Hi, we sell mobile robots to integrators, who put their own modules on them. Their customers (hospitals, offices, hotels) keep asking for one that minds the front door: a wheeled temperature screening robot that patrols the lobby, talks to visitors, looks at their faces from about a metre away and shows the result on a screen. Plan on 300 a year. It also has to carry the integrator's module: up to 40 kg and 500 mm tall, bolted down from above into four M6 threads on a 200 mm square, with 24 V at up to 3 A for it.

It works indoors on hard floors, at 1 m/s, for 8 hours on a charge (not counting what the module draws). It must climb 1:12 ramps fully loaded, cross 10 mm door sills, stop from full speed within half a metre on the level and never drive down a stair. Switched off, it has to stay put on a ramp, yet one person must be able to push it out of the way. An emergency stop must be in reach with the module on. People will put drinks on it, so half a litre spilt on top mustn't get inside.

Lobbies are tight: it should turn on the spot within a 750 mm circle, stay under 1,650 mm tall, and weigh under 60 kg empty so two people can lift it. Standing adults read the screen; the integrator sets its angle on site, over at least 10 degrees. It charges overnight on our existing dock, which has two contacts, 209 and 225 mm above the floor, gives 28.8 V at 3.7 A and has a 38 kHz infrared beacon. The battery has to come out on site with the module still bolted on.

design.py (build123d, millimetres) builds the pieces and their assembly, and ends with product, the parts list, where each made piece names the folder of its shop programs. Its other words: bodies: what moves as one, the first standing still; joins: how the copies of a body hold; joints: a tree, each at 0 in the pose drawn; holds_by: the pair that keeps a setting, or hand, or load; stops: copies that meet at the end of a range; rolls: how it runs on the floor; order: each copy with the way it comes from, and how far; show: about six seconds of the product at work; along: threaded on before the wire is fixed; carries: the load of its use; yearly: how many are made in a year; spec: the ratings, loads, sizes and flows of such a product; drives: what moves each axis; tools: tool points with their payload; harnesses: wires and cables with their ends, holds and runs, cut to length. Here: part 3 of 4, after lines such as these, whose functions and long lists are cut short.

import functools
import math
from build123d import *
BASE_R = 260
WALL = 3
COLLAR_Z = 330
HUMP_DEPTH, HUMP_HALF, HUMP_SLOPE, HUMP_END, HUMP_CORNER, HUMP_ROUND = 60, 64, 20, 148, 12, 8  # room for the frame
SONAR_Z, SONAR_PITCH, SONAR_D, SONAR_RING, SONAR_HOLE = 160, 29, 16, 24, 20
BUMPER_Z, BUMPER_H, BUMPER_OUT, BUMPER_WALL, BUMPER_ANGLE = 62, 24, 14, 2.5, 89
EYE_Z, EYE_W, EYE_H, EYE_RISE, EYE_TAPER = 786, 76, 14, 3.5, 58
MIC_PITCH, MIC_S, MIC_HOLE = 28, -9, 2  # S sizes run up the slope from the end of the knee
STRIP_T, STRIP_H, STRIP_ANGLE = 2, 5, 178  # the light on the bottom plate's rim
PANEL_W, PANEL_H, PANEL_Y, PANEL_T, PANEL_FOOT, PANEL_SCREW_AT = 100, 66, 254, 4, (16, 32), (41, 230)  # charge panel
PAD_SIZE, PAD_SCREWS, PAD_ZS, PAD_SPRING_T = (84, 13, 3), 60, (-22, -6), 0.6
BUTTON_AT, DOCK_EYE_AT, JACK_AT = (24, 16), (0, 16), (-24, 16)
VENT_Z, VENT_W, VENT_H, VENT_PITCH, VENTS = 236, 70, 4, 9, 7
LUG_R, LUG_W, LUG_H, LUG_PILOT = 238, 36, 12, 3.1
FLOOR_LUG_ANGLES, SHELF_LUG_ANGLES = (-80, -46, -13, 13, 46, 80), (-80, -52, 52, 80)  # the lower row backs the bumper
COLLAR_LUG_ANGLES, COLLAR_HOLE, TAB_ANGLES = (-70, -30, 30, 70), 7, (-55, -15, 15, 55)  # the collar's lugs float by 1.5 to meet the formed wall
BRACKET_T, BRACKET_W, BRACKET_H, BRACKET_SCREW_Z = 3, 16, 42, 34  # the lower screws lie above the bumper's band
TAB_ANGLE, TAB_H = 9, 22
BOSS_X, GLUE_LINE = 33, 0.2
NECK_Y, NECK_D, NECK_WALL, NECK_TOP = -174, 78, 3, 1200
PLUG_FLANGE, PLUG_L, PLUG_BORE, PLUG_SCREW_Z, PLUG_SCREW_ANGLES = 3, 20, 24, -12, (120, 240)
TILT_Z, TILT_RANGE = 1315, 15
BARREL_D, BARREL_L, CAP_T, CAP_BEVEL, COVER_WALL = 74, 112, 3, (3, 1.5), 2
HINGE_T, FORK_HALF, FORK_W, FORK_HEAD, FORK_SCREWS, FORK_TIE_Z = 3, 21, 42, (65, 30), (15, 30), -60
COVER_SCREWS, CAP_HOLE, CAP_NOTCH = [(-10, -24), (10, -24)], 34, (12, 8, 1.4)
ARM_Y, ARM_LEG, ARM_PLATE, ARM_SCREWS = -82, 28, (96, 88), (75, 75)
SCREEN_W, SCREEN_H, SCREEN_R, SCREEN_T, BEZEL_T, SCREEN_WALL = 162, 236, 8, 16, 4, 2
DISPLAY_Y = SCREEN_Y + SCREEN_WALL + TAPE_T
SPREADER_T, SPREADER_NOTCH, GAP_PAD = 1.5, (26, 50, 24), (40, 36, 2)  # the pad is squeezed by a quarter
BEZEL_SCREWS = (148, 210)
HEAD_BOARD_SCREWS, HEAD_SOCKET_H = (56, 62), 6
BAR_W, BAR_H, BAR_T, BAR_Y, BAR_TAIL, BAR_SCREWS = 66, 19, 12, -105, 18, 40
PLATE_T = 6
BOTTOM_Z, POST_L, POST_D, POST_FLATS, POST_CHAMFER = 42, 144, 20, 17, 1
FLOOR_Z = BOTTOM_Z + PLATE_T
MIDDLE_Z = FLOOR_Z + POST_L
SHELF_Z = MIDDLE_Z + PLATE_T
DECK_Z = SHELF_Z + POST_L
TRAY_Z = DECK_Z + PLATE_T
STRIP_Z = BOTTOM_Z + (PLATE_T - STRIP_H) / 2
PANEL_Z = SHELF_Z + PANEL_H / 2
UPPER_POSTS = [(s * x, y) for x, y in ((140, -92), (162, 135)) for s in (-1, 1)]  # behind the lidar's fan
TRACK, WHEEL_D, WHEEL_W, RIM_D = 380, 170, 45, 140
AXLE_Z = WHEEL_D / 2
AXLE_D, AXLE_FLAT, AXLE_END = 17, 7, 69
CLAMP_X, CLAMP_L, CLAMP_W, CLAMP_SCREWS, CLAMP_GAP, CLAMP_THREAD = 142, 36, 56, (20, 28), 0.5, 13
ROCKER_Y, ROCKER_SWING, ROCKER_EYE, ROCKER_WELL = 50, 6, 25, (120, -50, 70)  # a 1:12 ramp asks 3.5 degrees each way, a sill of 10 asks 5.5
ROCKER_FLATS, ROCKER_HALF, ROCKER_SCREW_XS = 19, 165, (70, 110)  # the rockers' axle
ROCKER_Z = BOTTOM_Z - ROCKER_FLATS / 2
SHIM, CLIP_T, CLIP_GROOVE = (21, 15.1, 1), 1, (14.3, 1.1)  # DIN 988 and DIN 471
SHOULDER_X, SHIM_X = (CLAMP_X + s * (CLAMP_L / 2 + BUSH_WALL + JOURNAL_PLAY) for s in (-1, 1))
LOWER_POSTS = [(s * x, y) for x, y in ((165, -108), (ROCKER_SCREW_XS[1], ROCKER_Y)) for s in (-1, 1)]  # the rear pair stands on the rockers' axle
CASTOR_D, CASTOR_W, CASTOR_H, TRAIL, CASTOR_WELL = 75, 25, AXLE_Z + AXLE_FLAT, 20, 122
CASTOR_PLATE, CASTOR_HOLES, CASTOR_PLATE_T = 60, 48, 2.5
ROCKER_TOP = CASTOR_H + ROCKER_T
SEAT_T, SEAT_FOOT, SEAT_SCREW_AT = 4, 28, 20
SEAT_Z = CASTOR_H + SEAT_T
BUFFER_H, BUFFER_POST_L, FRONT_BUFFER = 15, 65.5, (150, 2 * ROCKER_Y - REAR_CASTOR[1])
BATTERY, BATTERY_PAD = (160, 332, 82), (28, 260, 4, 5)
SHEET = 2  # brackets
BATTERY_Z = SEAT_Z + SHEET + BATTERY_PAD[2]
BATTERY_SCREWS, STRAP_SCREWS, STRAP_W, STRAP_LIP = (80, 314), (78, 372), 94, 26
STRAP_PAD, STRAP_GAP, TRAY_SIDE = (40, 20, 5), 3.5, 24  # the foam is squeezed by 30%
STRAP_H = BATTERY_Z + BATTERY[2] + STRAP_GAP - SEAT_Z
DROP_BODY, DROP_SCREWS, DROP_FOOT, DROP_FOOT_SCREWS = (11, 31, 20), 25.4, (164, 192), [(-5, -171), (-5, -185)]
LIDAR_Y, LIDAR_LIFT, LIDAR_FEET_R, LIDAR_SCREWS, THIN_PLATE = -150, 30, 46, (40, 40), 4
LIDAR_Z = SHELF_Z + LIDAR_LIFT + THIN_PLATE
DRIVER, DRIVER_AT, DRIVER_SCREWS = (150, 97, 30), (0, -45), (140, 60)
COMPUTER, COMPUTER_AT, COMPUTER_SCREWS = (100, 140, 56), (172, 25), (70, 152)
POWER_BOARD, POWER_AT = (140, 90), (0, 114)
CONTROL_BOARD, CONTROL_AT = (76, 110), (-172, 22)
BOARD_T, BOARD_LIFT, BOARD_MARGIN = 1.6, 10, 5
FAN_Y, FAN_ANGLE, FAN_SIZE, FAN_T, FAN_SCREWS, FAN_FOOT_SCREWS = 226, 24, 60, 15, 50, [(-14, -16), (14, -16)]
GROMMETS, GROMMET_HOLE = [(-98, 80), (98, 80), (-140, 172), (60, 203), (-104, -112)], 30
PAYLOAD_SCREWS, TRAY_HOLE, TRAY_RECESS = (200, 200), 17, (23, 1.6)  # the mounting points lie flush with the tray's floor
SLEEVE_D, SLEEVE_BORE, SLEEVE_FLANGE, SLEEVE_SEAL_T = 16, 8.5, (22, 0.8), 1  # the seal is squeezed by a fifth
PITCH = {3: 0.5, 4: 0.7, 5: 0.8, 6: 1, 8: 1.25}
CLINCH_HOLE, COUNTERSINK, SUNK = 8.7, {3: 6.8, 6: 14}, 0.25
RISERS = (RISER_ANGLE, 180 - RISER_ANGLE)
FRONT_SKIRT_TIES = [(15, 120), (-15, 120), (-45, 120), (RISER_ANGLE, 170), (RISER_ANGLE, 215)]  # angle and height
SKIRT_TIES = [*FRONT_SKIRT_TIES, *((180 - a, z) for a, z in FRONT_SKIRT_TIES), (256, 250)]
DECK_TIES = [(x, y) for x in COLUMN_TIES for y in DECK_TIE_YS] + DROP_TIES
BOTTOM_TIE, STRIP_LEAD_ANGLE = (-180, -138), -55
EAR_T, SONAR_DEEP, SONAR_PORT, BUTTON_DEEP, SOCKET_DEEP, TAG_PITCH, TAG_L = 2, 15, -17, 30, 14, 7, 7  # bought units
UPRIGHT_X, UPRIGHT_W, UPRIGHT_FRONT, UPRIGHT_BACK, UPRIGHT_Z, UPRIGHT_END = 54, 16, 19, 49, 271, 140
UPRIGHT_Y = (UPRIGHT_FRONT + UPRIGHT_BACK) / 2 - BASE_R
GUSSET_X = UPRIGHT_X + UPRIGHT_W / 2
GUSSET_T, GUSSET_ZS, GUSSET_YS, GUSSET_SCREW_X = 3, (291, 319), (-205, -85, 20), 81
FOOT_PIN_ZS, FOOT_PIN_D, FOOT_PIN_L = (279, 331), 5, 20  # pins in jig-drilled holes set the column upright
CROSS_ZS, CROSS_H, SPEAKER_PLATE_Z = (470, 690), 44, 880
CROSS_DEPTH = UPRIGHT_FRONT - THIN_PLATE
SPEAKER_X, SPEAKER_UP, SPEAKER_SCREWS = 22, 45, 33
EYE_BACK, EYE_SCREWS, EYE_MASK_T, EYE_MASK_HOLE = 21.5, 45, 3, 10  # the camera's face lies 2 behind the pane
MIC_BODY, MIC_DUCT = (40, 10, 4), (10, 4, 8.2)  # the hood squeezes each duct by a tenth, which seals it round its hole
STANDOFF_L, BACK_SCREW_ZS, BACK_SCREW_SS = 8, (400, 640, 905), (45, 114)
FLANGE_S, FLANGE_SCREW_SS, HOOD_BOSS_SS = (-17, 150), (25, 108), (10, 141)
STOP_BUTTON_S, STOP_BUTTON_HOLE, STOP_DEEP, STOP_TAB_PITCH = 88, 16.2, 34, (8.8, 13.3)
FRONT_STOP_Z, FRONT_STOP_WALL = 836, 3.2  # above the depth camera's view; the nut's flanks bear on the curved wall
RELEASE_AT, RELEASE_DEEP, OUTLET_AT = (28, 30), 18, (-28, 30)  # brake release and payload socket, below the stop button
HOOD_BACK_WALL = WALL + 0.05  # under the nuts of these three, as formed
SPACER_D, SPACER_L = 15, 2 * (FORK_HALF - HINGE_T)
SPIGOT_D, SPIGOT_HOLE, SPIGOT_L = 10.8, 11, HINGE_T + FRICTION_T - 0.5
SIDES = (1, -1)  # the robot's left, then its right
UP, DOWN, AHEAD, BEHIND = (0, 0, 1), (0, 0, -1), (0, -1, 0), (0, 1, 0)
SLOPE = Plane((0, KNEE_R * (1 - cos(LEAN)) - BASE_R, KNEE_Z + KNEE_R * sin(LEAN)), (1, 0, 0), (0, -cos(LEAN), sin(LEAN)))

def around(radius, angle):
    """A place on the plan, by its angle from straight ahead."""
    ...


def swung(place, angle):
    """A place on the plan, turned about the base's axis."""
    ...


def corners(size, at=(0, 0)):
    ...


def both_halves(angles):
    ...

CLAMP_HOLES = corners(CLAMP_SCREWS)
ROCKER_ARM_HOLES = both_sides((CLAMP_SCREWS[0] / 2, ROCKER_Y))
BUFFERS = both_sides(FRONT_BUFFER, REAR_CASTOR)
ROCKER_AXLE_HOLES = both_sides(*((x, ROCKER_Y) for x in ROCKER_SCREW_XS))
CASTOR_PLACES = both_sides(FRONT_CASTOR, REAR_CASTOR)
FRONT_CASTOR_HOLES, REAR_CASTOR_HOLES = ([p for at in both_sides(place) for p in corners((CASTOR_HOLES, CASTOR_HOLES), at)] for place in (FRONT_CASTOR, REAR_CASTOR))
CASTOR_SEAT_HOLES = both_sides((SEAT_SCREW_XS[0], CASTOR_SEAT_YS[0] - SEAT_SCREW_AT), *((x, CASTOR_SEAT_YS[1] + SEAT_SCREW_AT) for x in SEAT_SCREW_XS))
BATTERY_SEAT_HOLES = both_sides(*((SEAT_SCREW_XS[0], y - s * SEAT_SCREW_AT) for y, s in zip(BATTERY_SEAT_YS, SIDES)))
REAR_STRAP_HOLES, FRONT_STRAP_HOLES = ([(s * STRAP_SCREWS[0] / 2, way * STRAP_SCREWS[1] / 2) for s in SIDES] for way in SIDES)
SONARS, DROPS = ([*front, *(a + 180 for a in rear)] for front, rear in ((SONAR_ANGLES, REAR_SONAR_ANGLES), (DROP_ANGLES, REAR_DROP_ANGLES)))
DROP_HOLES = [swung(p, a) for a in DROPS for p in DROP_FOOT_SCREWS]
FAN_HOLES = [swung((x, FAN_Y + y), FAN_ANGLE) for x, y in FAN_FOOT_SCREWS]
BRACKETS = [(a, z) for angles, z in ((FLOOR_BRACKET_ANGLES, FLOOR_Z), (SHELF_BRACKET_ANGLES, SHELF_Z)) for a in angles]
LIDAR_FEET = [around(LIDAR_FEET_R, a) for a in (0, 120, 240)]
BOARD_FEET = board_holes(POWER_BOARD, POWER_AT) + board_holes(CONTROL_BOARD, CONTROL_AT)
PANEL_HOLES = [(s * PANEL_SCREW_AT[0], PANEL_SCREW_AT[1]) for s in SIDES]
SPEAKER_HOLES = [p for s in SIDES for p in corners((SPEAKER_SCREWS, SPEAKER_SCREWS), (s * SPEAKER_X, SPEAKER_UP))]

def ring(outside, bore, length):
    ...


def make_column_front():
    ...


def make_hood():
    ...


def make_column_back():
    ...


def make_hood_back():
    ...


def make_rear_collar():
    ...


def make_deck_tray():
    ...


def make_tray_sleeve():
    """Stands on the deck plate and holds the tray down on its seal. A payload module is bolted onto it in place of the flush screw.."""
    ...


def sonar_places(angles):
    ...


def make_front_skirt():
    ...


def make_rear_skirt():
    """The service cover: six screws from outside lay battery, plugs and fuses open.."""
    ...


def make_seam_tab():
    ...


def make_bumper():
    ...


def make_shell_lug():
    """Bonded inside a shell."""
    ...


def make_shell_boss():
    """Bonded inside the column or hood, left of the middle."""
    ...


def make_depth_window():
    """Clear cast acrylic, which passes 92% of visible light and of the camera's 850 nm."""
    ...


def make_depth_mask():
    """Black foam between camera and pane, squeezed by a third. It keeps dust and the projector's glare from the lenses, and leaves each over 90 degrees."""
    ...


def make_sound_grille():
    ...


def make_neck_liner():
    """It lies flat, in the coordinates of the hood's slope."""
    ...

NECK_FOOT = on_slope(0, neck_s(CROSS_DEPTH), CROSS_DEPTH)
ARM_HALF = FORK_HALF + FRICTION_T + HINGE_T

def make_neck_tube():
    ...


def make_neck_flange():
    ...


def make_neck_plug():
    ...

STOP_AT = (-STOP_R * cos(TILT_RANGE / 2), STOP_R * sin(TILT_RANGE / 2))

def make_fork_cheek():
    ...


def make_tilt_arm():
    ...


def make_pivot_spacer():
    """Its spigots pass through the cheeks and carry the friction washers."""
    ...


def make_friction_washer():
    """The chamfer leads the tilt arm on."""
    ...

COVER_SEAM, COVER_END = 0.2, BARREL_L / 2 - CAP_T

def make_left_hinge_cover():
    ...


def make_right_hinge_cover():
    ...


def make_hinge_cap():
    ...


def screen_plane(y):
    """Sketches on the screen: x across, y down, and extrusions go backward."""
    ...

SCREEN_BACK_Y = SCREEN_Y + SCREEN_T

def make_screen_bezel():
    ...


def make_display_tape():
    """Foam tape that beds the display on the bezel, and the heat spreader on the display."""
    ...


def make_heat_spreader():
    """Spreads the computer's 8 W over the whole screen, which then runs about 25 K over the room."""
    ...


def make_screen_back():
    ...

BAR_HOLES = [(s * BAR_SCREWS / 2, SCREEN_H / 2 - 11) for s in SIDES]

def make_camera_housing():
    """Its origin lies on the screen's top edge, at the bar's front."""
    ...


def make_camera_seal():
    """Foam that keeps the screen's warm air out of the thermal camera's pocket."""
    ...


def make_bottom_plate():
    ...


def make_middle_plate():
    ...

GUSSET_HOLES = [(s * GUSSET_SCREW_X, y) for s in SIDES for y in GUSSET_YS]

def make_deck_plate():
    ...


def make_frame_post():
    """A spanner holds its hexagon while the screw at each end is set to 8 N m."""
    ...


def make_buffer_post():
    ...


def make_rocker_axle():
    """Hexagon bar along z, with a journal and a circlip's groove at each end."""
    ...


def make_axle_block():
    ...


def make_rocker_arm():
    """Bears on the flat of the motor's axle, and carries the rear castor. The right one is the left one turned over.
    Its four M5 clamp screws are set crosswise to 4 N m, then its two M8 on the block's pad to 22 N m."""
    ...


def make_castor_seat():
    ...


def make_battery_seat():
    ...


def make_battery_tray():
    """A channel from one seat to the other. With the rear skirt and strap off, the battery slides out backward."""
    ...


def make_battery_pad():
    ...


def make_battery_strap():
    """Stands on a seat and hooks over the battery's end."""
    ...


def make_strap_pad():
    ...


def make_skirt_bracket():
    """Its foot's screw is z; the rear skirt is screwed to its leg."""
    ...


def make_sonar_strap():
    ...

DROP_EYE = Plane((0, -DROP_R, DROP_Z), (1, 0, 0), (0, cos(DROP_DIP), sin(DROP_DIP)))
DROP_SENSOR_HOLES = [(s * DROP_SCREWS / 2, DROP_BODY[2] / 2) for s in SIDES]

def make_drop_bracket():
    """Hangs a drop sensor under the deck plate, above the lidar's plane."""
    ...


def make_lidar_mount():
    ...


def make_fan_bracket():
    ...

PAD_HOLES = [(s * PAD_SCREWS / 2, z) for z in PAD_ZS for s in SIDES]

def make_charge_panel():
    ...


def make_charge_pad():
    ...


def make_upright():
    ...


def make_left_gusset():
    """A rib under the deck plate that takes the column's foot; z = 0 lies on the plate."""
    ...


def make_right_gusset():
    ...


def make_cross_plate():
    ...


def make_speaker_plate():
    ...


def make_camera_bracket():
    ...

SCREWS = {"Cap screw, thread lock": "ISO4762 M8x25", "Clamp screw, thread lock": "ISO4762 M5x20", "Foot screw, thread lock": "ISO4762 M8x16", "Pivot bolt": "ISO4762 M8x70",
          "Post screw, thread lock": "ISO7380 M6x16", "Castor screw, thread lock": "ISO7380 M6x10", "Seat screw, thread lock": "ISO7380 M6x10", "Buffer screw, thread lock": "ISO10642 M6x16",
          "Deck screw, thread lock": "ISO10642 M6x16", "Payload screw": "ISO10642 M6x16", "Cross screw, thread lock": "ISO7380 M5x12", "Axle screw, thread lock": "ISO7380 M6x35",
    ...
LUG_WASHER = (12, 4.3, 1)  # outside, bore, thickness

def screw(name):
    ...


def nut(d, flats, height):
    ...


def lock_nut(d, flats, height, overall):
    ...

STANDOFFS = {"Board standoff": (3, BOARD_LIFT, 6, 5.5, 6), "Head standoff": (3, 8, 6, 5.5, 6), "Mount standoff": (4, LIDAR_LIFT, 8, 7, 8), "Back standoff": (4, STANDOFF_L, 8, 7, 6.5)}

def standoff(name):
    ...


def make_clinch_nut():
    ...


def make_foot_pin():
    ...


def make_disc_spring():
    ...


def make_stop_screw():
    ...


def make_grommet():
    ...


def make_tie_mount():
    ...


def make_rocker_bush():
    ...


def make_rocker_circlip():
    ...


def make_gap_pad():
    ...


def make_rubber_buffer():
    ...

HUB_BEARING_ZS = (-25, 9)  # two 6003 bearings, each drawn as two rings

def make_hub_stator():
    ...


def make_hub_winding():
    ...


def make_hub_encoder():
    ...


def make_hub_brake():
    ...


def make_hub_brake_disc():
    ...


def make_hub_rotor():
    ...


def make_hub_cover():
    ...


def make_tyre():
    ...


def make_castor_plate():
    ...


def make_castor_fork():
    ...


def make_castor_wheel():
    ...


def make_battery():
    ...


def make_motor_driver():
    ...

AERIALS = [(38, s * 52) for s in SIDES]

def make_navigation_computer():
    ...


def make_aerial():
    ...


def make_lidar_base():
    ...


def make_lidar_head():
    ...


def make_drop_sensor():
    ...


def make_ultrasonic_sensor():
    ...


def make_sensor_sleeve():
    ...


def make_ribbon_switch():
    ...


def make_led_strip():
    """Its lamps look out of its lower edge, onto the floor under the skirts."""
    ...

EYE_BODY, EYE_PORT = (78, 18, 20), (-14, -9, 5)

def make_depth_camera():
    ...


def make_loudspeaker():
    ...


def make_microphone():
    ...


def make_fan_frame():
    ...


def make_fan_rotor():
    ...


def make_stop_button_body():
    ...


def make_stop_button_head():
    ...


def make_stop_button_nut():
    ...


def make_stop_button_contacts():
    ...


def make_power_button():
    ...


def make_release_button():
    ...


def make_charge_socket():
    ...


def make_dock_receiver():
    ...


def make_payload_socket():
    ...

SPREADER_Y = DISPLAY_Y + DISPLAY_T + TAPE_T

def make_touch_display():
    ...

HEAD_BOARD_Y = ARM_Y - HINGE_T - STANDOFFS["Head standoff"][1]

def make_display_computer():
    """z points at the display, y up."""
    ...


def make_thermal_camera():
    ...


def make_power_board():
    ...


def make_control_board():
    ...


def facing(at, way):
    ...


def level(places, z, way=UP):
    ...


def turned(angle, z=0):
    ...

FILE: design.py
def on_column(x, z, depth):
    """x across, y up, z out of the column's face."""
    return Location((x, depth - BASE_R, z), (90, 0, 0))


def on_hood(x, s, depth):
    return SLOPE.location * Location((x, s, -depth))


def each(places, piece):
    return [place * piece for place in places]


OVER = Rotation(0, 180, 0)
HUBS = [Plane((s * TRACK / 2, 0, AXLE_Z), UP, (s, 0, 0)).location for s in SIDES]
CASTORS = [Location((x, y, CASTOR_H)) for x, y in CASTOR_PLACES]
ENDS = [turned(0), turned(180)]
FAN = turned(FAN_ANGLE) * Location((0, FAN_Y, 0))
PANEL = Plane((0, PANEL_Y, PANEL_Z), (-1, 0, 0), BEHIND)
STOP_BUTTON, RELEASE_BUTTON, PAYLOAD_SOCKET = (on_hood(*place, HUMP_DEPTH) * OVER for place in ((0, STOP_BUTTON_S), RELEASE_AT, OUTLET_AT))
FRONT_STOP = on_column(0, FRONT_STOP_Z, 0)
HEAD = Location((0, NECK_Y, TILT_Z))
BAR = HEAD * Location((0, BAR_Y, SCREEN_H / 2))
BOARD_Z = SHELF_Z + BOARD_LIFT
PLATE_ZS = (*CROSS_ZS, SPEAKER_PLATE_Z)
# Lugs: ten on the front skirt, four on each half of the collar
LUGS = [turned(a, z) * Location((0, -LUG_R, 0), (0, flip, 0)) for angles, z, flip in ((FLOOR_LUG_ANGLES, FLOOR_Z, 0), (SHELF_LUG_ANGLES, MIDDLE_Z, 180)) for a in angles]
LUGS += [turned(a, DECK_Z) * Location((0, -LUG_R, 0)) * OVER for a in both_halves(COLLAR_LUG_ANGLES)]
LUG_SEATS = [lug * Location((0, 0, -PLATE_T)) * OVER for lug in LUGS]
# Bosses: six in the column, four in the hood, two beside each sonar
BOSSES = [on(s * BOSS_X, along, CROSS_DEPTH) * turned(90 - 90 * s) for on, row in ((on_column, PLATE_ZS), (on_hood, HOOD_BOSS_SS)) for along in row for s in SIDES]
BOSSES += [turned(a) * on_column(s * BOSS_X, SONAR_Z, SONAR_DEEP) * turned(90 - 90 * s) for a in SONARS for s in SIDES]
CLINCH_NUTS = [*level(FRONT_CASTOR_HOLES, SEAT_Z), *level(GUSSET_HOLES, DECK_Z - GUSSET_T, DOWN), *level(corners(PAYLOAD_SCREWS), DECK_Z, DOWN)]
WASHER_T = 1.6


def on_panel(place, out=0):
    return PANEL.location * Location((*place, out))


def on_rocker_axle(x, way):
    return Plane((x, ROCKER_Y, ROCKER_Z), (0, -way, 0), (way, 0, 0)).location


def on_pivot(x, way, y=0, z=0):
    return HEAD * facing((x, y, z), (way, 0, 0))


def in_screen(places, y, way):
    return [HEAD * facing((x, y, z), way) for x, z in places]


if __name__ == "__main__":
    assembly = Compound(children=[
        Location((0, 0, BOTTOM_Z)) * make_bottom_plate(),  # Bottom plate-1
        Location((0, 0, MIDDLE_Z)) * make_middle_plate(),  # Middle plate-1
        Location((0, 0, DECK_Z)) * make_deck_plate(),  # Deck plate-1
        *each([place * turned(30) for place in level(LOWER_POSTS, FLOOR_Z) + level(UPPER_POSTS, SHELF_Z)], make_frame_post()),  # Frame post
        *each(level(LOWER_POSTS[:2], BOTTOM_Z, DOWN) + level(UPPER_POSTS, MIDDLE_Z, DOWN) + level(LOWER_POSTS, SHELF_Z), screw("Post screw, thread lock")),  # Post screw, thread lock
        *each(level(UPPER_POSTS + GUSSET_HOLES, TRAY_Z - SUNK), screw("Deck screw, thread lock")),  # Deck screw, thread lock
        *each(CLINCH_NUTS, make_clinch_nut()),  # Clinch nut
        *each(level(GROMMETS, MIDDLE_Z), make_grommet()),  # Grommet
        *each([Location((x, y, DECK_Z), (0, 0, 0 if x else 90)) for x, y in DECK_TIES], make_tie_mount()),  # Tie mount

        on_rocker_axle(0, 1) * make_rocker_axle(),  # Rocker axle-1
        *each(level(ROCKER_AXLE_HOLES, BOTTOM_Z - ROCKER_FLATS, DOWN), screw("Axle screw, thread lock")),  # Axle screw, thread lock
        *each([on_rocker_axle(s * CLAMP_X + way * CLAMP_L / 2, way) for s in SIDES for way in SIDES], make_rocker_bush()),  # Rocker bush
        *each([on_rocker_axle(s * SHIM_X, s) for s in SIDES], ring(*SHIM)),  # Rocker shim
        *each([on_rocker_axle(s * (SHIM_X + SHIM[2]), s) for s in SIDES], make_rocker_circlip()),  # Rocker circlip
        *each(level(BUFFERS, MIDDLE_Z - BUFFER_POST_L), make_buffer_post()),  # Buffer post
        *each(level(BUFFERS, MIDDLE_Z - BUFFER_POST_L), make_rubber_buffer()),  # Rubber buffer
        *each(level(BUFFERS, SHELF_Z - SUNK), screw("Buffer screw, thread lock")),  # Buffer screw, thread lock
        *each([Location((s * CLAMP_X, 0, 0)) for s in SIDES], make_axle_block()),  # Axle block
        *each([Location((CLAMP_X, 0, CASTOR_H)), Location((-CLAMP_X, 0, ROCKER_TOP)) * OVER], make_rocker_arm()),  # Rocker arm
        *each(level([(s * CLAMP_X + x, y) for s in SIDES for x, y in CLAMP_HOLES], ROCKER_TOP), screw("Clamp screw, thread lock")),  # Clamp screw, thread lock
        *each(level([(s * CLAMP_X + x, y) for s in SIDES for x, y in ROCKER_ARM_HOLES], ROCKER_TOP), screw("Cap screw, thread lock")),  # Cap screw, thread lock
        *each(HUBS, make_hub_stator()),  # Hub motor stator
        *each(HUBS, make_hub_winding()),  # Hub motor winding
        *each(HUBS, make_hub_encoder()),  # Hub motor encoder
        *each(HUBS, make_hub_brake()),  # Hub motor brake
        *each(HUBS, make_hub_brake_disc()),  # Hub motor brake disc
        *each(HUBS, make_hub_rotor()),  # Hub motor rotor
        *each(HUBS, make_hub_cover()),  # Hub motor cover
        *each([hub * Location((0, 0, z)) for hub in HUBS for z in HUB_BEARING_ZS], ring(25.9, AXLE_D, 10)),  # Hub bearing inner ring
        *each([hub * Location((0, 0, z)) for hub in HUBS for z in HUB_BEARING_ZS], ring(35, 26, 10)),  # Hub bearing outer ring
        *each(HUBS, make_tyre()),  # Tyre

        Location((0, 0, FLOOR_Z)) * make_castor_seat(),  # Castor seat-1
        Location((0, 0, FLOOR_Z)) * make_battery_seat(),  # Battery seat-1
        *each(level(CASTOR_SEAT_HOLES + BATTERY_SEAT_HOLES, FLOOR_Z + SEAT_T), screw("Seat screw, thread lock")),  # Seat screw, thread lock
        *each(CASTORS, make_castor_plate()),  # Castor plate
        *each(CASTORS, make_castor_fork()),  # Castor fork
        *each(CASTORS, make_castor_wheel()),  # Castor wheel
        *each(level(FRONT_CASTOR_HOLES + REAR_CASTOR_HOLES, CASTOR_H - CASTOR_PLATE_T, DOWN), screw("Castor screw, thread lock")),  # Castor screw, thread lock

        Location((0, 0, SEAT_Z)) * make_battery_tray(),  # Battery tray-1
        *each([Location((s * (BATTERY[0] - BATTERY_PAD[0] - 6) / 2, 0, SEAT_Z + SHEET)) for s in SIDES], make_battery_pad()),  # Battery pad
        Location((0, 0, BATTERY_Z)) * make_battery(),  # Battery-1
        *each([half * Location((0, 0, SEAT_Z)) for half in ENDS], make_battery_strap()),  # Battery strap
        *each([half * Location((s * STRAP_W / 4, (BATTERY[1] - STRAP_LIP) / 2, SEAT_Z + STRAP_H - STRAP_PAD[2])) for half in ENDS for s in SIDES], make_strap_pad()),  # Strap pad
        *each(level(corners(BATTERY_SCREWS) + FRONT_STRAP_HOLES + REAR_STRAP_HOLES, SEAT_Z + SHEET), screw("Battery screw, thread lock")),  # Battery screw, thread lock
        *each([turned(a) for a in DROPS], make_drop_bracket()),  # Drop bracket
        *each([turned(a) * DROP_EYE.location for a in DROPS], make_drop_sensor()),  # Drop sensor
        *each([turned(a) * DROP_EYE.location * facing((-DROP_BODY[0] / 2, *p), (-1, 0, 0)) for a in DROPS for p in DROP_SENSOR_HOLES], screw("Drop sensor screw, thread lock")),  # Drop sensor screw, thread lock
        *each(level(DROP_HOLES, DECK_Z - SHEET, DOWN), screw("Drop bracket screw, thread lock")),  # Drop bracket screw, thread lock
        turned(STRIP_LEAD_ANGLE + STRIP_ANGLE - 1, STRIP_Z) * make_led_strip(),  # LED strip-1

        Location((*DRIVER_AT, SHELF_Z)) * make_motor_driver(),  # Motor driver-1
        Location((*COMPUTER_AT, SHELF_Z)) * make_navigation_computer(),  # Navigation computer-1
        *each([Location((*COMPUTER_AT, SHELF_Z)) * p for p in level(AERIALS, COMPUTER[2])], make_aerial()),  # Aerial
        Location((*POWER_AT, BOARD_Z)) * make_power_board(),  # Power board-1
        Location((*CONTROL_AT, BOARD_Z)) * make_control_board(),  # Control board-1
        *each(level(BOARD_FEET, SHELF_Z), standoff("Board standoff")),  # Board standoff
        *each(level(BOARD_FEET, BOARD_Z + BOARD_T), screw("Board screw")),  # Board screw
        *each(level(corners(DRIVER_SCREWS, DRIVER_AT) + corners(COMPUTER_SCREWS, COMPUTER_AT) + FAN_HOLES, SHELF_Z + EAR_T), screw("Shelf screw, thread lock")),  # Shelf screw, thread lock
        FAN * Location((0, 0, SHELF_Z)) * make_fan_bracket(),  # Fan bracket-1
        FAN * Location((0, FAN_T, VENT_Z), (90, 0, 0)) * make_fan_frame(),  # Fan frame-1
        FAN * Location((0, FAN_T, VENT_Z), (90, 0, 0)) * make_fan_rotor(),  # Fan rotor-1
        *each([FAN * facing((x, FAN_T, z), BEHIND) for x, z in corners((FAN_SCREWS, FAN_SCREWS), (0, VENT_Z))], screw("Fan screw")),  # Fan screw
        *each([FAN * facing((x, -SHEET, z), AHEAD) for x, z in corners((FAN_SCREWS, FAN_SCREWS), (0, VENT_Z))], lock_nut(4, 7, 3.2, 5)),  # Fan nut
        *each(level([(x, LIDAR_Y + y) for x, y in LIDAR_FEET], SHELF_Z), standoff("Mount standoff")),  # Mount standoff

        Location((0, LIDAR_Y, LIDAR_Z - THIN_PLATE)) * make_lidar_mount(),  # Lidar mount-1
        *each(level([(x, LIDAR_Y + y) for x, y in LIDAR_FEET], LIDAR_Z), screw("Mount screw")),  # Mount screw
        Location((0, LIDAR_Y, LIDAR_Z)) * make_lidar_base(),  # Lidar base-1
        Location((0, LIDAR_Y, LIDAR_Z)) * make_lidar_head(),  # Lidar head-1
        *each(level(corners(LIDAR_SCREWS, (0, LIDAR_Y)), LIDAR_Z - THIN_PLATE, DOWN), screw("Sensor screw")),  # Sensor screw

        PANEL.location * make_charge_panel(),  # Charge panel-1
        *each(level(PANEL_HOLES, SHELF_Z + PANEL_T), screw("Panel screw")),  # Panel screw
        *each([on_panel((0, z)) for z in PAD_ZS], make_charge_pad()),  # Charge pad
        *each([on_panel(p, PAD_SIZE[2]) for p in PAD_HOLES], screw("Pad screw")),  # Pad screw
        *each([on_panel(p, -PANEL_T) * OVER for p in PAD_HOLES], ring(7, 3.2, PAD_SPRING_T)),  # Pad spring washer
        *each([on_panel(p, -PANEL_T - PAD_SPRING_T) * OVER for p in PAD_HOLES], nut(3, 5.5, 2.4)),  # Pad nut
        on_panel(BUTTON_AT) * make_power_button(),  # Power button-1
        on_panel(BUTTON_AT, -PANEL_T) * OVER * nut(19, 22, 3),  # Power button nut-1
        on_panel(JACK_AT) * make_charge_socket(),  # Charge socket-1
        on_panel(JACK_AT, -PANEL_T) * OVER * nut(12, 14, 3),  # Charge socket nut-1
        on_panel(DOCK_EYE_AT) * make_dock_receiver(),  # Dock receiver-1
        on_panel(DOCK_EYE_AT, -PANEL_T) * OVER * nut(12, 14, 3),  # Dock receiver nut-1

        Location((GUSSET_X, 0, DECK_Z)) * make_left_gusset(),  # Left gusset-1
        Location((-GUSSET_X, 0, DECK_Z)) * make_right_gusset(),  # Right gusset-1
        *each([Location((s * UPRIGHT_X, 0, 0)) for s in SIDES], make_upright()),  # Upright
        *each([facing((s * (GUSSET_X + GUSSET_T), UPRIGHT_Y, z), (s, 0, 0)) for s in SIDES for z in GUSSET_ZS], screw("Foot screw, thread lock")),  # Foot screw, thread lock
        *each([facing((s * (GUSSET_X + GUSSET_T + 1), UPRIGHT_Y, z), (s, 0, 0)) for s in SIDES for z in FOOT_PIN_ZS], make_foot_pin()),  # Foot pin
        *each([on_column(0, z, UPRIGHT_FRONT) for z in CROSS_ZS], make_cross_plate()),  # Cross plate
        on_column(0, SPEAKER_PLATE_Z, UPRIGHT_FRONT) * make_speaker_plate(),  # Speaker plate-1
        *each([on(s * UPRIGHT_X, along, CROSS_DEPTH) for on, row in ((on_column, PLATE_ZS), (on_hood, FLANGE_SCREW_SS)) for along in row for s in SIDES], screw("Cross screw, thread lock")),  # Cross screw, thread lock
        *each([on_column(s * SPEAKER_X, SPEAKER_PLATE_Z + SPEAKER_UP, CROSS_DEPTH) for s in SIDES], make_loudspeaker()),  # Loudspeaker
        *each([on_column(x, SPEAKER_PLATE_Z + z, CROSS_DEPTH - SHEET) for x, z in SPEAKER_HOLES], screw("Speaker screw")),  # Speaker screw
        on_column(0, EYE_Z, UPRIGHT_BACK + SHEET) * make_camera_bracket(),  # Camera bracket-1
        *each([on_column(s * UPRIGHT_X, EYE_Z, UPRIGHT_BACK + SHEET) * OVER for s in SIDES], screw("Bracket screw")),  # Bracket screw
        on_column(0, EYE_Z, EYE_BACK) * make_depth_camera(),  # Depth camera-1
        on_column(0, EYE_Z, EYE_BACK - EYE_BODY[2]) * make_depth_mask(),  # Depth mask-1
        *each([on_column(s * EYE_SCREWS / 2, EYE_Z, EYE_BACK + SHEET) * OVER for s in SIDES], screw("Sensor screw")),  # Sensor screw
        on_hood(0, MIC_S, CROSS_DEPTH) * make_microphone(),  # Microphone-1
        *each([on_hood(s * MIC_PITCH / 2, MIC_S, CROSS_DEPTH - MIC_BODY[2]) for s in SIDES], ring(*MIC_DUCT)),  # Microphone duct

        Location() * make_front_skirt(),  # Front skirt-1
        turned(180) * make_rear_skirt(),  # Rear skirt-1
        *each([turned(a, COLLAR_Z - TAB_H / 2) for a in both_halves(TAB_ANGLES)], make_seam_tab()),  # Seam tab
        turned(0, BUMPER_Z) * make_bumper(),  # Bumper-1
        turned(0, BUMPER_Z) * make_ribbon_switch(),  # Ribbon switch-1
        *each([turned(a) * on_column(0, SONAR_Z, 0) for a in SONARS], make_ultrasonic_sensor()),  # Ultrasonic sensor
        *each([turned(a) * on_column(0, z, 0) for a, z in sonar_places(SONARS)], make_sensor_sleeve()),  # Sensor sleeve
        *each([turned(a) * on_column(0, SONAR_Z, SONAR_DEEP + THIN_PLATE) for a in SONARS], make_sonar_strap()),  # Sonar strap
        *each([turned(a) * on_column(0, z, WALL + GLUE_LINE) * turned(0 if a in RISERS else 90) for a, z in SKIRT_TIES], make_tie_mount()),  # Tie mount
        *each(LUGS, make_shell_lug()),  # Shell lug
        *each(LUG_SEATS[10:], ring(*LUG_WASHER)),  # Lug washer
        *each(LUG_SEATS[:10] + [seat * Location((0, 0, LUG_WASHER[2])) for seat in LUG_SEATS[10:]], screw("Lug screw")),  # Lug screw
        *each([turned(a + 180, z) * Location((0, -LUG_R, 0)) for a, z in BRACKETS], make_skirt_bracket()),  # Skirt bracket
        *each([Location((*around(-LUG_R, a), z + BRACKET_T)) for a, z in BRACKETS], screw("Shelf screw, thread lock")),  # Shelf screw, thread lock
        *each([turned(a + 180) * on_column(0, z + BRACKET_SCREW_Z, 0) for a, z in BRACKETS], screw("Skirt screw")),  # Skirt screw
        Location() * make_column_front(),  # Column front-1
        on_column(0, EYE_Z, WALL - EYE_RISE) * make_depth_window(),  # Depth window-1
        Location() * make_rear_collar(),  # Rear collar-1
        Location() * make_hood(),  # Hood-1
        Location() * make_sound_grille(),  # Sound grille-1
        SLOPE.location * make_neck_liner(),  # Neck liner-1
        *each(BOSSES, make_shell_boss()),  # Shell boss
        *each([boss * Location((0, 0, -THIN_PLATE)) * OVER for boss in BOSSES], screw("Boss screw")),  # Boss screw
        Location() * make_column_back(),  # Column back-1
        Location() * make_hood_back(),  # Hood back-1
        *each([on(s * UPRIGHT_X, along, UPRIGHT_BACK) * OVER for on, row in ((on_column, BACK_SCREW_ZS), (on_hood, BACK_SCREW_SS)) for along in row for s in SIDES], standoff("Back standoff")),  # Back standoff
        *each([on(s * UPRIGHT_X, along, HUMP_DEPTH) * OVER for on, row in ((on_column, BACK_SCREW_ZS), (on_hood, BACK_SCREW_SS)) for along in row for s in SIDES], screw("Back screw")),  # Back screw
        *each([STOP_BUTTON, FRONT_STOP], make_stop_button_body()),  # Emergency stop body
        *each([STOP_BUTTON, FRONT_STOP], make_stop_button_head()),  # Emergency stop button
        *each([STOP_BUTTON * Location((0, 0, 2 - HOOD_BACK_WALL)), FRONT_STOP * Location((0, 0, 2 - FRONT_STOP_WALL))], make_stop_button_nut()),  # Emergency stop nut
        *each([STOP_BUTTON, FRONT_STOP], make_stop_button_contacts()),  # Emergency stop contacts
        RELEASE_BUTTON * make_release_button(),  # Release button-1
        RELEASE_BUTTON * Location((0, 0, -HOOD_BACK_WALL)) * OVER * nut(16, 19, 3),  # Release button nut-1
        PAYLOAD_SOCKET * make_payload_socket(),  # Payload socket-1
        PAYLOAD_SOCKET * Location((0, 0, -HOOD_BACK_WALL)) * OVER * nut(16, 19, 3),  # Payload socket nut-1
        Location() * make_deck_tray(),  # Deck tray-1
        *each(level(corners(PAYLOAD_SCREWS), TRAY_Z + WALL - TRAY_RECESS[1]), ring(SLEEVE_FLANGE[0], SLEEVE_D, SLEEVE_SEAL_T)),  # Tray seal
        *each(level(corners(PAYLOAD_SCREWS), TRAY_Z), make_tray_sleeve()),  # Tray sleeve
        *each(level(corners(PAYLOAD_SCREWS), TRAY_Z + WALL - SUNK), screw("Payload screw")),  # Payload screw

        on_hood(0, 0, UPRIGHT_FRONT) * make_neck_flange(),  # Neck flange-1
        Location(NECK_FOOT) * make_neck_tube(),  # Neck tube-1
        Location((0, NECK_Y, NECK_TOP)) * make_neck_plug(),  # Neck plug-1
        *each([Location((0, NECK_Y, NECK_TOP)) * facing((*around(NECK_D / 2, a), PLUG_SCREW_Z), (*around(1, a), 0)) for a in PLUG_SCREW_ANGLES], screw("Neck screw, thread lock")),  # Neck screw, thread lock
        *each([HEAD, HEAD * turned(180)], make_fork_cheek()),  # Fork cheek
        *each(level(corners(FORK_SCREWS, (0, NECK_Y)), NECK_TOP + HINGE_T), screw("Fork screw, thread lock")),  # Fork screw, thread lock
        on_pivot(-SPACER_L / 2 - SPIGOT_L, 1) * make_pivot_spacer(),  # Pivot spacer-1
        *each([on_pivot(s * FORK_HALF, s) for s in SIDES], make_friction_washer()),  # Friction washer
        *each([on_pivot(s * ARM_HALF, s) for s in SIDES], ring(16, 8.4, WASHER_T)),  # Pivot washer
        on_pivot(-ARM_HALF - WASHER_T, -1) * screw("Pivot bolt"),  # Pivot bolt-1
        *each([on_pivot(ARM_HALF + WASHER_T + 1, -s) for s in SIDES], make_disc_spring()),  # Disc spring
        on_pivot(ARM_HALF + WASHER_T + 2, 1) * lock_nut(8, 13, 6.8, 9.2),  # Pivot nut-1
        *each([on_pivot(s * FORK_HALF, s, *STOP_AT) for s in SIDES], make_stop_screw()),  # Stop screw, thread lock
        HEAD * make_left_hinge_cover(),  # Left hinge cover-1
        HEAD * make_right_hinge_cover(),  # Right hinge cover-1
        *each([on_pivot(s * (FORK_HALF + COVER_WALL), s, *p) for s in SIDES for p in COVER_SCREWS], screw("Head screw")),  # Head screw
        *each([HEAD * Plane((s * COVER_END, 0, 0), DOWN, (s, 0, 0)).location for s in SIDES], make_hinge_cap()),  # Hinge cap
        *each([HEAD, HEAD * OVER], make_tilt_arm()),  # Tilt arm
        HEAD * make_screen_back(),  # Screen back-1
        HEAD * make_screen_bezel(),  # Screen bezel-1
        *each([HEAD * Location((0, y, 0), (90, 0, 0)) for y in (DISPLAY_Y, SPREADER_Y)], make_display_tape()),  # Display tape
        HEAD * make_touch_display(),  # Touch display-1
        HEAD * Location((0, SPREADER_Y + SPREADER_T, 0), (90, 0, 0)) * make_heat_spreader(),  # Heat spreader-1
        HEAD * screen_plane(SPREADER_Y + SPREADER_T).location * make_gap_pad(),  # Gap pad-1
        *each(in_screen(corners(ARM_SCREWS), ARM_Y - HINGE_T, AHEAD), screw("Arm screw")),  # Arm screw
        *each(in_screen(corners(BEZEL_SCREWS), SCREEN_BACK_Y, BEHIND), screw("Bezel screw")),  # Bezel screw
        *each(in_screen(corners(HEAD_BOARD_SCREWS), ARM_Y - HINGE_T, AHEAD), standoff("Head standoff")),  # Head standoff
        HEAD * Location((0, HEAD_BOARD_Y, 0), (90, 0, 0)) * make_display_computer(),  # Display computer-1
        *each(in_screen(corners(HEAD_BOARD_SCREWS), HEAD_BOARD_Y - BOARD_T, AHEAD) + in_screen(BAR_HOLES, SCREEN_BACK_Y - SCREEN_WALL, AHEAD), screw("Head screw")),  # Head screw
        BAR * make_camera_housing(),  # Camera housing-1
        BAR * make_thermal_camera(),  # Thermal camera-1
        BAR * Location((0, BAR_T / 2, 0)) * make_camera_seal(),  # Camera seal-1
    ])


# ---- The product ----
def some(name, first, last=None):
    """Copies first to last, or 1 to first."""
    return [f"{name}-{k}" for k in (range(first, last + 1) if last else range(1, first + 1))]


def put(copies, way, travel):
    return {"put": [copies] if isinstance(copies, str) else copies, "from": list(way), "travel": travel}


def group(name, first, *steps):
    return {"group": name, "steps": [{"put": [first]}, *steps]}


def thread(male, d, z0, z1, place=(0, 0), pitch=None):
    return {"male": male, "d": d, "pitch": pitch or PITCH[d], "from": [*place, z0], "to": [*place, z1]}


def unit(bought, material, finish, grams, *threads):
    return {"bought": bought, "material": material, "finish": finish, "grams": grams, **({"threads": list(threads)} if threads else {})}


WHITE, BLACK, BLACK_PAINT = "#f1f1f0 plastic", "#1b1d22 plastic", "#15171d paint"
STEEL, SHEET_STEEL, ALUMINIUM = "mild steel S235", "steel DC01", "aluminium 6061-T6"
MADE = {
    (STEEL, "dark grey paint"): ["Bottom plate"],
    (STEEL, "zinc steel"): ["Castor seat", "Battery seat", "Rocker arm", "Left gusset", "Right gusset", "Skirt bracket", "Fork cheek", "Tilt arm"],
    (SHEET_STEEL, "zinc steel"): ["Battery tray", "Battery strap", "Fan bracket", "Camera bracket", "Drop bracket"],
    ("free-cutting steel 11SMnPb30", "zinc steel"): ["Frame post", "Pivot spacer"],
    ("steel C45", "zinc steel"): ["Rocker axle"],
    (ALUMINIUM, "aluminium"): ["Deck plate", "Axle block", "Buffer post", "Cross plate", "Speaker plate", "Sonar strap", "Upright"],
    (ALUMINIUM, "black anodised aluminium"): ["Heat spreader", "Tray sleeve"],
    (ALUMINIUM, BLACK_PAINT): ["Middle plate", "Lidar mount", "Neck flange", "Neck tube", "Neck plug", "Camera housing"],
    ("copper", "nickel"): ["Charge pad"],
    ("acetal (POM)", "white plastic"): ["Friction washer"],
    ("rubber EPDM", "black rubber"): ["Bumper", "Battery pad"],
    ("foam", "black"): ["Display tape", "Strap pad", "Camera seal", "Depth mask"],
    ("ABS", WHITE): ["Front skirt", "Rear skirt", "Seam tab", "Column front", "Rear collar", "Hood", "Shell lug", "Shell boss"],
    ("ABS", BLACK): ["Column back", "Hood back", "Deck tray", "Left hinge cover", "Right hinge cover"],
    ("PC-ABS", BLACK): ["Screen bezel", "Screen back"],
    ("PA12", BLACK_PAINT): ["Sound grille", "Neck liner", "Hinge cap", "Charge panel"],
    ("acrylic", "clear"): ["Depth window"],
    ("FR4", "green"): ["Power board", "Control board"],
}
HUB_MOTOR = "servo hub motor 6.5 inch, 170 x 45, direct drive, 24 V 200 W, 5.5 N m, with Hall sensors, 4096-count encoder and spring-applied brake of 6 N m"
CASTOR = "swivel castor, top plate 60 x 60, 75 x 25 polyurethane, double ball race, 75 kg"
LIDAR = "2D lidar scanner, 25 m, USB, 5 V 2.5 W"
NAVIGATOR = "fanless navigation computer, 9 to 36 V, 15 W, with two aerials"
SONAR = "ultrasonic range sensor, sender and receiver 16 mm in silicone sleeves, 5 V"
MICROPHONE = "two-microphone module with rubber ducts, 3.3 V, self-adhesive"
FAN = "axial fan 60 x 60 x 15, 12 V, 28 m3/h"
STOP = "emergency stop button 16 mm, 30 mm head, twist release, 2 NC"
BUTTON = "latching stainless panel switch, M19, 36 V 5 A"
RELEASE = "momentary stainless push button, M16, short body, 1 NO, 36 V 2 A"
JACK = "DC barrel socket, panel 5.5 x 2.5, M12, 30 V 5 A"
DOCK_EYE = "infrared dock receiver, M12, 38 kHz, 5 V, open collector, with leads"
OUTLET = "round panel socket, M16, flange in front, 2 female contacts, 125 V 7 A"
BOUGHT = {
    **{name: {"bought": size} for name, size in SCREWS.items()},
    **{name: {"bought": SCREWS[name], "finish": "blackened steel"} for name in ("Payload screw", "Back screw", "Neck screw, thread lock", "Bezel screw")},
    **{name: unit(f"male-female hexagon standoff M{d} x {length} + {stud}, {flats} across flats, brass", "brass", "brass", round(length * flats ** 2 / 140, 1),
                  thread(True, d, -1.5 * PITCH[d], -stud), thread(False, d, length, length - depth)) for name, (d, length, stud, flats, depth) in STANDOFFS.items()},
    "Clinch nut": {"bought": "CLINCH M6"},
    "Pad nut": {"bought": "ISO4032 M3"},
    "Pad screw": {"bought": SCREWS["Pad screw"], "finish": "nickel"},
    "Pad spring washer": unit("conical spring washer DIN 6796, 3.2 x 7 x 0.6", "spring steel", "nickel", 0.15),  # drawn pressed flat
    "Fan nut": {"bought": "ISO10511 M4"},
    "Pivot nut": {"bought": "ISO7040 M8"},
    "Pivot washer": {"bought": "ISO7089 M8"},
    "Lug washer": unit("large washer ISO 7093, 4.3 x 12 x 1", "steel", "zinc steel", 0.8),
    "Foot pin": unit("slotted spring pin ISO 8752 5 x 20, heavy duty, 17.54 kN", "spring steel", "oiled spring steel", 1.82),
    "Tray seal": unit("flat sealing ring 16 x 22 x 1, EPDM", "rubber EPDM", "black rubber", 0.2),
    "Gap pad": unit("thermal gap pad 40 x 36 x 2, 3 W/m K, self-adhesive", "silicone", "grey", 8),
    "Disc spring": unit("disc spring DIN 2093 A, 16 x 8.2 x 0.9, 1010 N", "spring steel 51CrV4", "phosphated, dark grey", 1.05),
    "Stop screw, thread lock": unit("shoulder screw 4 x 6, M3, 12.9", "alloy steel 12.9", "blackened steel", 1.7, thread(True, 3, 0, -7)),
    "Grommet": {**unit("rubber grommet for a 30 mm hole, 30 x 24, 6 mm panel", "rubber", "black rubber", 5), "flexible": True},
    "Tie mount": unit("cable tie mount 19 x 19, self-adhesive", "pa66", "white plastic", 0.8),
    "Rocker bush": unit("flanged composite bush 15 x 17 x 12, flange 23", "mild steel strip with sintered bronze and PTFE lining", "tin-plated steel", 5.94),
    "Rocker shim": unit("shim ring 15 x 21 x 1, steel, DIN 988", "steel", "steel", 1.3),
    "Rocker circlip": {**unit("shaft circlip DIN 471 15 x 1, groove 14.3 x 1.1", "spring steel", "blackened spring steel", 0.72), "flexible": True},
    "Rubber buffer": unit("rubber buffer 20 x 15 M6, one stud 10 mm", "rubber", "black rubber", 12, thread(True, 6, 0, 10)),
    "Hub motor stator": unit(HUB_MOTOR, "steel", "steel", 1150),
    "Hub motor winding": unit(HUB_MOTOR, "copper", "copper", 420),
    "Hub motor encoder": unit(HUB_MOTOR, "FR4", "green", 25),
    "Hub motor brake": unit(HUB_MOTOR, "steel", "zinc steel", 390),
    "Hub motor brake disc": unit(HUB_MOTOR, "steel", "dark grey", 45),
    "Hub motor rotor": unit(HUB_MOTOR, "steel", "black paint", 900),
    "Hub motor cover": unit(HUB_MOTOR, "aluminium", "aluminium", 130),
    "Hub bearing inner ring": unit(HUB_MOTOR, "steel", "steel", 16),
    "Hub bearing outer ring": unit(HUB_MOTOR, "steel", "steel", 24),
    "Tyre": unit(HUB_MOTOR, "rubber", "black rubber", 400),
    "Castor plate": unit(CASTOR, "zinc steel", "zinc steel", 110),
    "Castor fork": unit(CASTOR, "zinc steel", "zinc steel", 130),
    "Castor wheel": unit(CASTOR, "polyurethane", "grey", 115),
    "Battery": unit("LiFePO4 battery pack 25.6 V 28 Ah, with BMS protection, thermistor, 20 A fuse and CAN gauge", "plastic", "#2b5fa8 plastic", 7000),
    "Motor driver": unit("dual hub servo driver, 24 to 48 V, 2 x 15 A, CAN, with quick-stop input and two high-side brake outputs", "aluminium", "dark grey paint", 450),
    "Navigation computer": unit(NAVIGATOR, "aluminium", "aluminium", 1100),
    "Aerial": unit(NAVIGATOR, "plastic", "black plastic", 8),
    "Lidar base": unit(LIDAR, "aluminium", "black paint", 120),
    "Lidar head": unit(LIDAR, "plastic", "black plastic", 60),
    "Drop sensor": unit("time-of-flight drop sensor 31 x 20 x 11, 50 to 1000 mm, 10 ms, 5 V, open collector", "plastic", "black plastic", 10),
    "Ultrasonic sensor": unit(SONAR, "plastic", WHITE, 22),
    "Sensor sleeve": unit(SONAR, "silicone", "#dcdcdc plastic", 1.3),
    "Ribbon switch": unit("ribbon contact switch 12 x 3, 780 long, self-adhesive, with leads and 8k2 end resistor", "PVC", "yellow plastic", 45),
    "LED strip": unit("blue side-emitting LED strip 5 mm, 1.58 m, 12 V 6 W, self-adhesive, with leads", "silicone", "#3050ff plastic", 23),
    "Depth camera": unit("stereo depth camera 78 x 18 x 20, USB, 5 V 2 W", "aluminium", "#23262c paint", 55, *(thread(False, 3, 0, 7, (s * EYE_SCREWS / 2, 0)) for s in SIDES)),
    "Loudspeaker": unit("square loudspeaker 40 mm with 2.8 mm tabs, 4 ohm 3 W", "zinc steel", "black paint", 44),
    "Microphone": unit(MICROPHONE, "plastic", "black plastic", 4),
    "Microphone duct": unit(MICROPHONE, "silicone", "black rubber", 0.6),
    "Touch display": unit("touch display module 9.6 inch, 800 x 1280, 3 W", "glass", "#2f46c8 plastic", 260),
    "Display computer": unit("display computer module with audio amplifier, 12 V 8 W", "FR4", "green", 45),
    "Thermal camera": unit("thermal camera module 160 x 120 with colour and infrared cameras, USB, 5 V 1 W", "plastic", "#3a4250 plastic", 10),
    "Fan frame": unit(FAN, "pbt, glass-filled", "black plastic", 24),
    "Fan rotor": unit(FAN, "pbt, glass-filled", "dark grey plastic", 17),
    "Emergency stop body": unit(STOP, "pa6", "yellow plastic", 5, thread(True, 16, -9.5, -0.5, pitch=1)),
    "Emergency stop button": unit(STOP, "pa6", "red plastic", 6),
    "Emergency stop nut": unit(STOP, "pa6", "grey plastic", 1.5, thread(False, 16, -5.9, -2, pitch=1)),
    "Emergency stop contacts": unit(STOP, "pa6", "grey plastic", 5),
    "Power button": unit(BUTTON, "stainless steel 304", "stainless steel", 25, thread(True, 19, 0, -16, pitch=1)),
    "Power button nut": unit(BUTTON, "brass", "nickel", 4, thread(False, 19, 0, 3, pitch=1)),
    "Release button": unit(RELEASE, "stainless steel 304", "stainless steel", 12, thread(True, 16, 0, -12, pitch=1)),
    "Release button nut": unit(RELEASE, "brass", "nickel", 3, thread(False, 16, 0, 3, pitch=1)),
    "Charge socket": unit(JACK, "pa6", "black plastic", 3, thread(True, 12, 0, -SOCKET_DEEP, pitch=1)),
    "Charge socket nut": unit(JACK, "brass", "nickel", 1.4, thread(False, 12, 0, 3, pitch=1)),
    "Dock receiver": unit(DOCK_EYE, "pc", "black plastic", 4, thread(True, 12, 0, -SOCKET_DEEP, pitch=1)),
    "Dock receiver nut": unit(DOCK_EYE, "brass", "nickel", 1.4, thread(False, 12, 0, 3, pitch=1)),
    "Payload socket": unit(OUTLET, "zinc", "nickel", 10, thread(True, 16, 0, -SOCKET_DEEP, pitch=1)),
    "Payload socket nut": unit(OUTLET, "brass", "nickel", 3, thread(False, 16, 0, 3, pitch=1)),
}
BOUGHT["Lidar base"]["threads"] = [thread(False, 3, 0, 6, p) for p in corners(LIDAR_SCREWS)]


def hub_rotor(k):
    return [f"Hub motor rotor-{k}", f"Hub motor cover-{k}", f"Hub motor brake disc-{k}", f"Tyre-{k}", *some("Hub bearing outer ring", 2 * k - 1, 2 * k)]


def hub_motor(k):
    return [f"Hub motor stator-{k}", f"Hub motor winding-{k}", f"Hub motor encoder-{k}", f"Hub motor brake-{k}", *some("Hub bearing inner ring", 2 * k - 1, 2 * k), *hub_rotor(k)]


def castor(k):
    return [f"Castor plate-{k}", f"Castor fork-{k}", f"Castor wheel-{k}"]


def rocker(k):
    return [f"Axle block-{k}", f"Rocker arm-{k}", f"Castor plate-{k + 2}", *some("Rocker bush", 2 * k - 1, 2 * k), *some("Cap screw, thread lock", 2 * k - 1, 2 * k),
            *some("Clamp screw, thread lock", 4 * k - 3, 4 * k), *castor_screws(k + 2), *(copy for copy in hub_motor(k) if copy not in hub_rotor(k))]


def castor_screws(k):
    return some("Castor screw, thread lock", 4 * k - 3, 4 * k)


SKIRT_MOUNTS = some("Tie mount", len(DECK_TIES) + 1, len(DECK_TIES) + len(SKIRT_TIES))
FRONT_MOUNTS, REAR_MOUNTS = SKIRT_MOUNTS[:len(FRONT_SKIRT_TIES)], SKIRT_MOUNTS[len(FRONT_SKIRT_TIES):]
BONDED = {  # methacrylate adhesive on the shells, primer and cyanoacrylate on rubber; strips, foams and tie mounts have their own tape
    "Front skirt-1": [*some("Shell lug", 10), *some("Shell boss", 11, 16), *FRONT_MOUNTS, "Ribbon switch-1", "Bumper-1"],
    "Rear skirt-1": [*some("Shell boss", 17, 20), *REAR_MOUNTS],
    "Column front-1": [*some("Shell lug", 11, 14), *some("Seam tab", 4), *some("Shell boss", 6), "Depth window-1"],
    "Rear collar-1": [*some("Shell lug", 15, 18), *some("Seam tab", 5, 8)],
    "Hood-1": [*some("Shell boss", 7, 10), "Sound grille-1", "Neck liner-1"],
    "Battery strap-1": some("Strap pad", 2), "Battery strap-2": some("Strap pad", 3, 4),
    "Bottom plate-1": ["LED strip-1"], "Battery tray-1": some("Battery pad", 2), "Neck flange-1": ["Microphone-1"], "Depth camera-1": ["Depth mask-1"],
    "Deck plate-1": some("Tie mount", len(DECK_TIES)), "Camera housing-1": ["Thermal camera-1"], "Thermal camera-1": ["Camera seal-1"],
    "Display tape-1": ["Screen bezel-1", "Touch display-1"], "Display tape-2": ["Touch display-1", "Heat spreader-1"], "Heat spreader-1": ["Gap pad-1"],
}
PRESSED = {
    "Castor seat-1": some("Clinch nut", 8), "Deck plate-1": some("Clinch nut", 15, 18), "Axle block-1": some("Rocker bush", 2), "Axle block-2": some("Rocker bush", 3, 4),
    "Left gusset-1": some("Clinch nut", 9, 11) + some("Foot pin", 2), "Right gusset-1": some("Clinch nut", 12, 14) + some("Foot pin", 3, 4),
    "Upright-1": some("Foot pin", 2), "Upright-2": some("Foot pin", 3, 4),
    "Front skirt-1": some("Sensor sleeve", 6), "Rear skirt-1": some("Sensor sleeve", 7, 10),
}
LEFT, RIGHT, OUT, IN = (1, 0, 0), (-1, 0, 0), tuple(SLOPE.z_dir), tuple(-SLOPE.z_dir)


def pair(name, k, skip=0):
    return some(name, skip + 2 * k - 1, skip + 2 * k)


def outward(angle, way=1):
    return (*around(way, angle), 0)


def sonar_steps(*numbers):
    """The sensor in its sleeves shows the strap its place, and the strap's bosses are bonded there."""
    return [put(copies, outward(SONARS[k - 1], way), 30) for k in numbers for copies, way in ((pair("Sensor sleeve", k), 1), (f"Ultrasonic sensor-{k}", -1), (f"@sonar strap {k}", -1))]


def castor_steps(k):
    return [put(castor(k), DOWN, 60), put(castor_screws(k), DOWN, 100)]


def rocker_steps(k):
    """The block goes down through the wheel's opening and onto its journal; the arm then clamps the motor's axle on it."""
    side = (SIDES[k - 1], 0, 0)
    return [group(f"axle block {k}", f"Axle block-{k}", *(put(bush, way, 20) for bush, way in zip(pair("Rocker bush", k), (LEFT, RIGHT)))),
            {"put": [f"@axle block {k}"], "path": [[45 * side[0], 0, 0], [0, 0, 60]]}, put(f"Rocker shim-{k}", side, 20), put(f"Rocker circlip-{k}", side, 20),
            group(f"rocker arm {k}", f"Rocker arm-{k}", *castor_steps(k + 2)), put(hub_motor(k), UP, 110), put(f"@rocker arm {k}", UP, 180)]


ORDER = [
    # Running gear on the bottom plate
    {"put": ["Bottom plate-1"]}, {"put": ["LED strip-1"], "in_place": "wound"},  # stuck once round the plate's rim
    put(some("Skirt bracket", 4), UP, 30), put(some("Shelf screw, thread lock", 11, 14), UP, 40),
    put("Rocker axle-1", DOWN, 30), put(some("Axle screw, thread lock", 2), DOWN, 50), *rocker_steps(1), *rocker_steps(2),
    put(some("Clamp screw, thread lock", 8), UP, 120), put(some("Cap screw, thread lock", 4), UP, 120),
    group("front castors", "Castor seat-1", put(some("Clinch nut", 8), UP, 10), *castor_steps(1), *castor_steps(2)),
    put("@front castors", UP, 180), put("Battery seat-1", UP, 130), put(some("Seat screw, thread lock", 10), UP, 70),
    put("Battery tray-1", UP, 150), put(some("Battery screw, thread lock", 4), UP, 50), put(some("Battery pad", 2), UP, 150),
    *(group(f"strap {k}", f"Battery strap-{k}", put(pair("Strap pad", k), DOWN, 140)) for k in (1, 2)),
    put("@strap 2", UP, 150), put(some("Battery screw, thread lock", 5, 6), UP, 150),
    put(some("Frame post", 4), UP, 150), put(some("Post screw, thread lock", 2) + some("Axle screw, thread lock", 3, 4), DOWN, 50),
    # Middle plate and electronics
    group("middle plate", "Middle plate-1", put(some("Grommet", 5), UP, 20), put(some("Buffer post", 4), DOWN, 20), put(some("Buffer screw, thread lock", 4), UP, 30), put(some("Rubber buffer", 4), DOWN, 20),
          put(some("Frame post", 5, 8), UP, 30), put(some("Post screw, thread lock", 3, 6), DOWN, 100)),
    put("@middle plate", UP, 120), put(some("Post screw, thread lock", 7, 10), UP, 170),
    put("Battery-1", BEHIND, 430), {"put": ["@strap 1"], "path": [[0, 0, 2], [0, 120, 0]]}, put(some("Battery screw, thread lock", 7, 8), UP, 130),
    group("charge panel", "Charge panel-1", put(some("Charge pad", 2), BEHIND, 10), put(["Power button-1", "Charge socket-1", "Dock receiver-1"], BEHIND, 50),
          put(["Power button nut-1", "Charge socket nut-1", "Dock receiver nut-1"], AHEAD, 50),
          put(some("Pad screw", 4), BEHIND, 25), put(some("Pad spring washer", 4), AHEAD, 40), put(some("Pad nut", 4), AHEAD, 40)),
    put("@charge panel", UP, 30), put(some("Panel screw", 2), UP, 80),
    group("fan", "Fan bracket-1", put(["Fan frame-1", "Fan rotor-1"], outward(FAN_ANGLE, -1), 20), put(some("Fan screw", 4), outward(FAN_ANGLE, -1), 30), put(some("Fan nut", 4), outward(FAN_ANGLE), 30)),
    put("@fan", UP, 30), put("Motor driver-1", UP, 150), put(["Navigation computer-1", *some("Aerial", 2)], UP, 150), put(some("Skirt bracket", 5, 6), UP, 30),
    put(some("Shelf screw, thread lock", 10) + some("Shelf screw, thread lock", 15, 16), UP, 80),
    put(some("Board standoff", 10) + some("Mount standoff", 3), UP, 30), put(["Power board-1", "Control board-1"], UP, 150), put(some("Board screw", 10), UP, 40),
    group("lidar", "Lidar mount-1", put(["Lidar base-1", "Lidar head-1"], UP, 20), put(some("Sensor screw", 4), DOWN, 20)),
    put("@lidar", UP, 120), put(some("Mount screw", 3), UP, 60),
    # Deck and column frame
    group("left gusset", "Left gusset-1", put(some("Clinch nut", 9, 11), DOWN, 70), put("Upright-1", RIGHT, 20), put(some("Foot pin", 2), LEFT, 50), put(some("Foot screw, thread lock", 2), LEFT, 50)),
    group("right gusset", "Right gusset-1", put(some("Clinch nut", 12, 14), DOWN, 70), put("Upright-2", LEFT, 20), put(some("Foot pin", 3, 4), RIGHT, 50), put(some("Foot screw, thread lock", 3, 4), RIGHT, 50)),
    *(group(f"drop sensor {k}", f"Drop bracket-{k}", put(f"Drop sensor-{k}", swung(RIGHT, a), 30), put(pair("Drop sensor screw, thread lock", k), swung(RIGHT, a), 30)) for k, a in enumerate(DROPS, 1)),
    group("deck", "Deck plate-1", put(some("Clinch nut", 15, 18) + some("Tie mount", len(DECK_TIES)), DOWN, 10),
          put("@left gusset", AHEAD, 320), put("@right gusset", AHEAD, 320), put(some("Deck screw, thread lock", 5, 10), UP, 30),
          *(put(f"@drop sensor {k + 1}", DOWN, 90) for k in range(len(DROPS))), put(some("Drop bracket screw, thread lock", 10), DOWN, 90)),
    put("@deck", UP, 100), put(some("Deck screw, thread lock", 4), UP, 30),
    group("loudspeakers", "Speaker plate-1", put(some("Loudspeaker", 2), AHEAD, 30), put(some("Speaker screw", 8), AHEAD, 20)),
    put(some("Cross plate", 2), AHEAD, 30), put("@loudspeakers", AHEAD, 40), put(some("Cross screw, thread lock", 6), AHEAD, 30),
    group("depth camera", "Camera bracket-1", put("Depth camera-1", AHEAD, 20), put(some("Sensor screw", 5, 6), BEHIND, 40), put("Depth mask-1", AHEAD, 10)),
    put("@depth camera", BEHIND, 70), put(some("Bracket screw", 2), BEHIND, 20),
    group("neck", "Neck flange-1", put("Neck tube-1", OUT, 30)),
    put("@neck", OUT, 40), put(some("Cross screw, thread lock", 7, 10), OUT, 30), put(["Microphone-1", *some("Microphone duct", 2)], OUT, 30),
    put(some("Back standoff", 6), BEHIND, 20), put(some("Back standoff", 7, 10), IN, 20),
    # Shells. The frame is the bonding fixture: lugs and bosses are screwed to it first, and each shell is bonded to them in its place
    put(some("Shell lug", 6), UP, 20), put(some("Lug screw", 6), DOWN, 30),
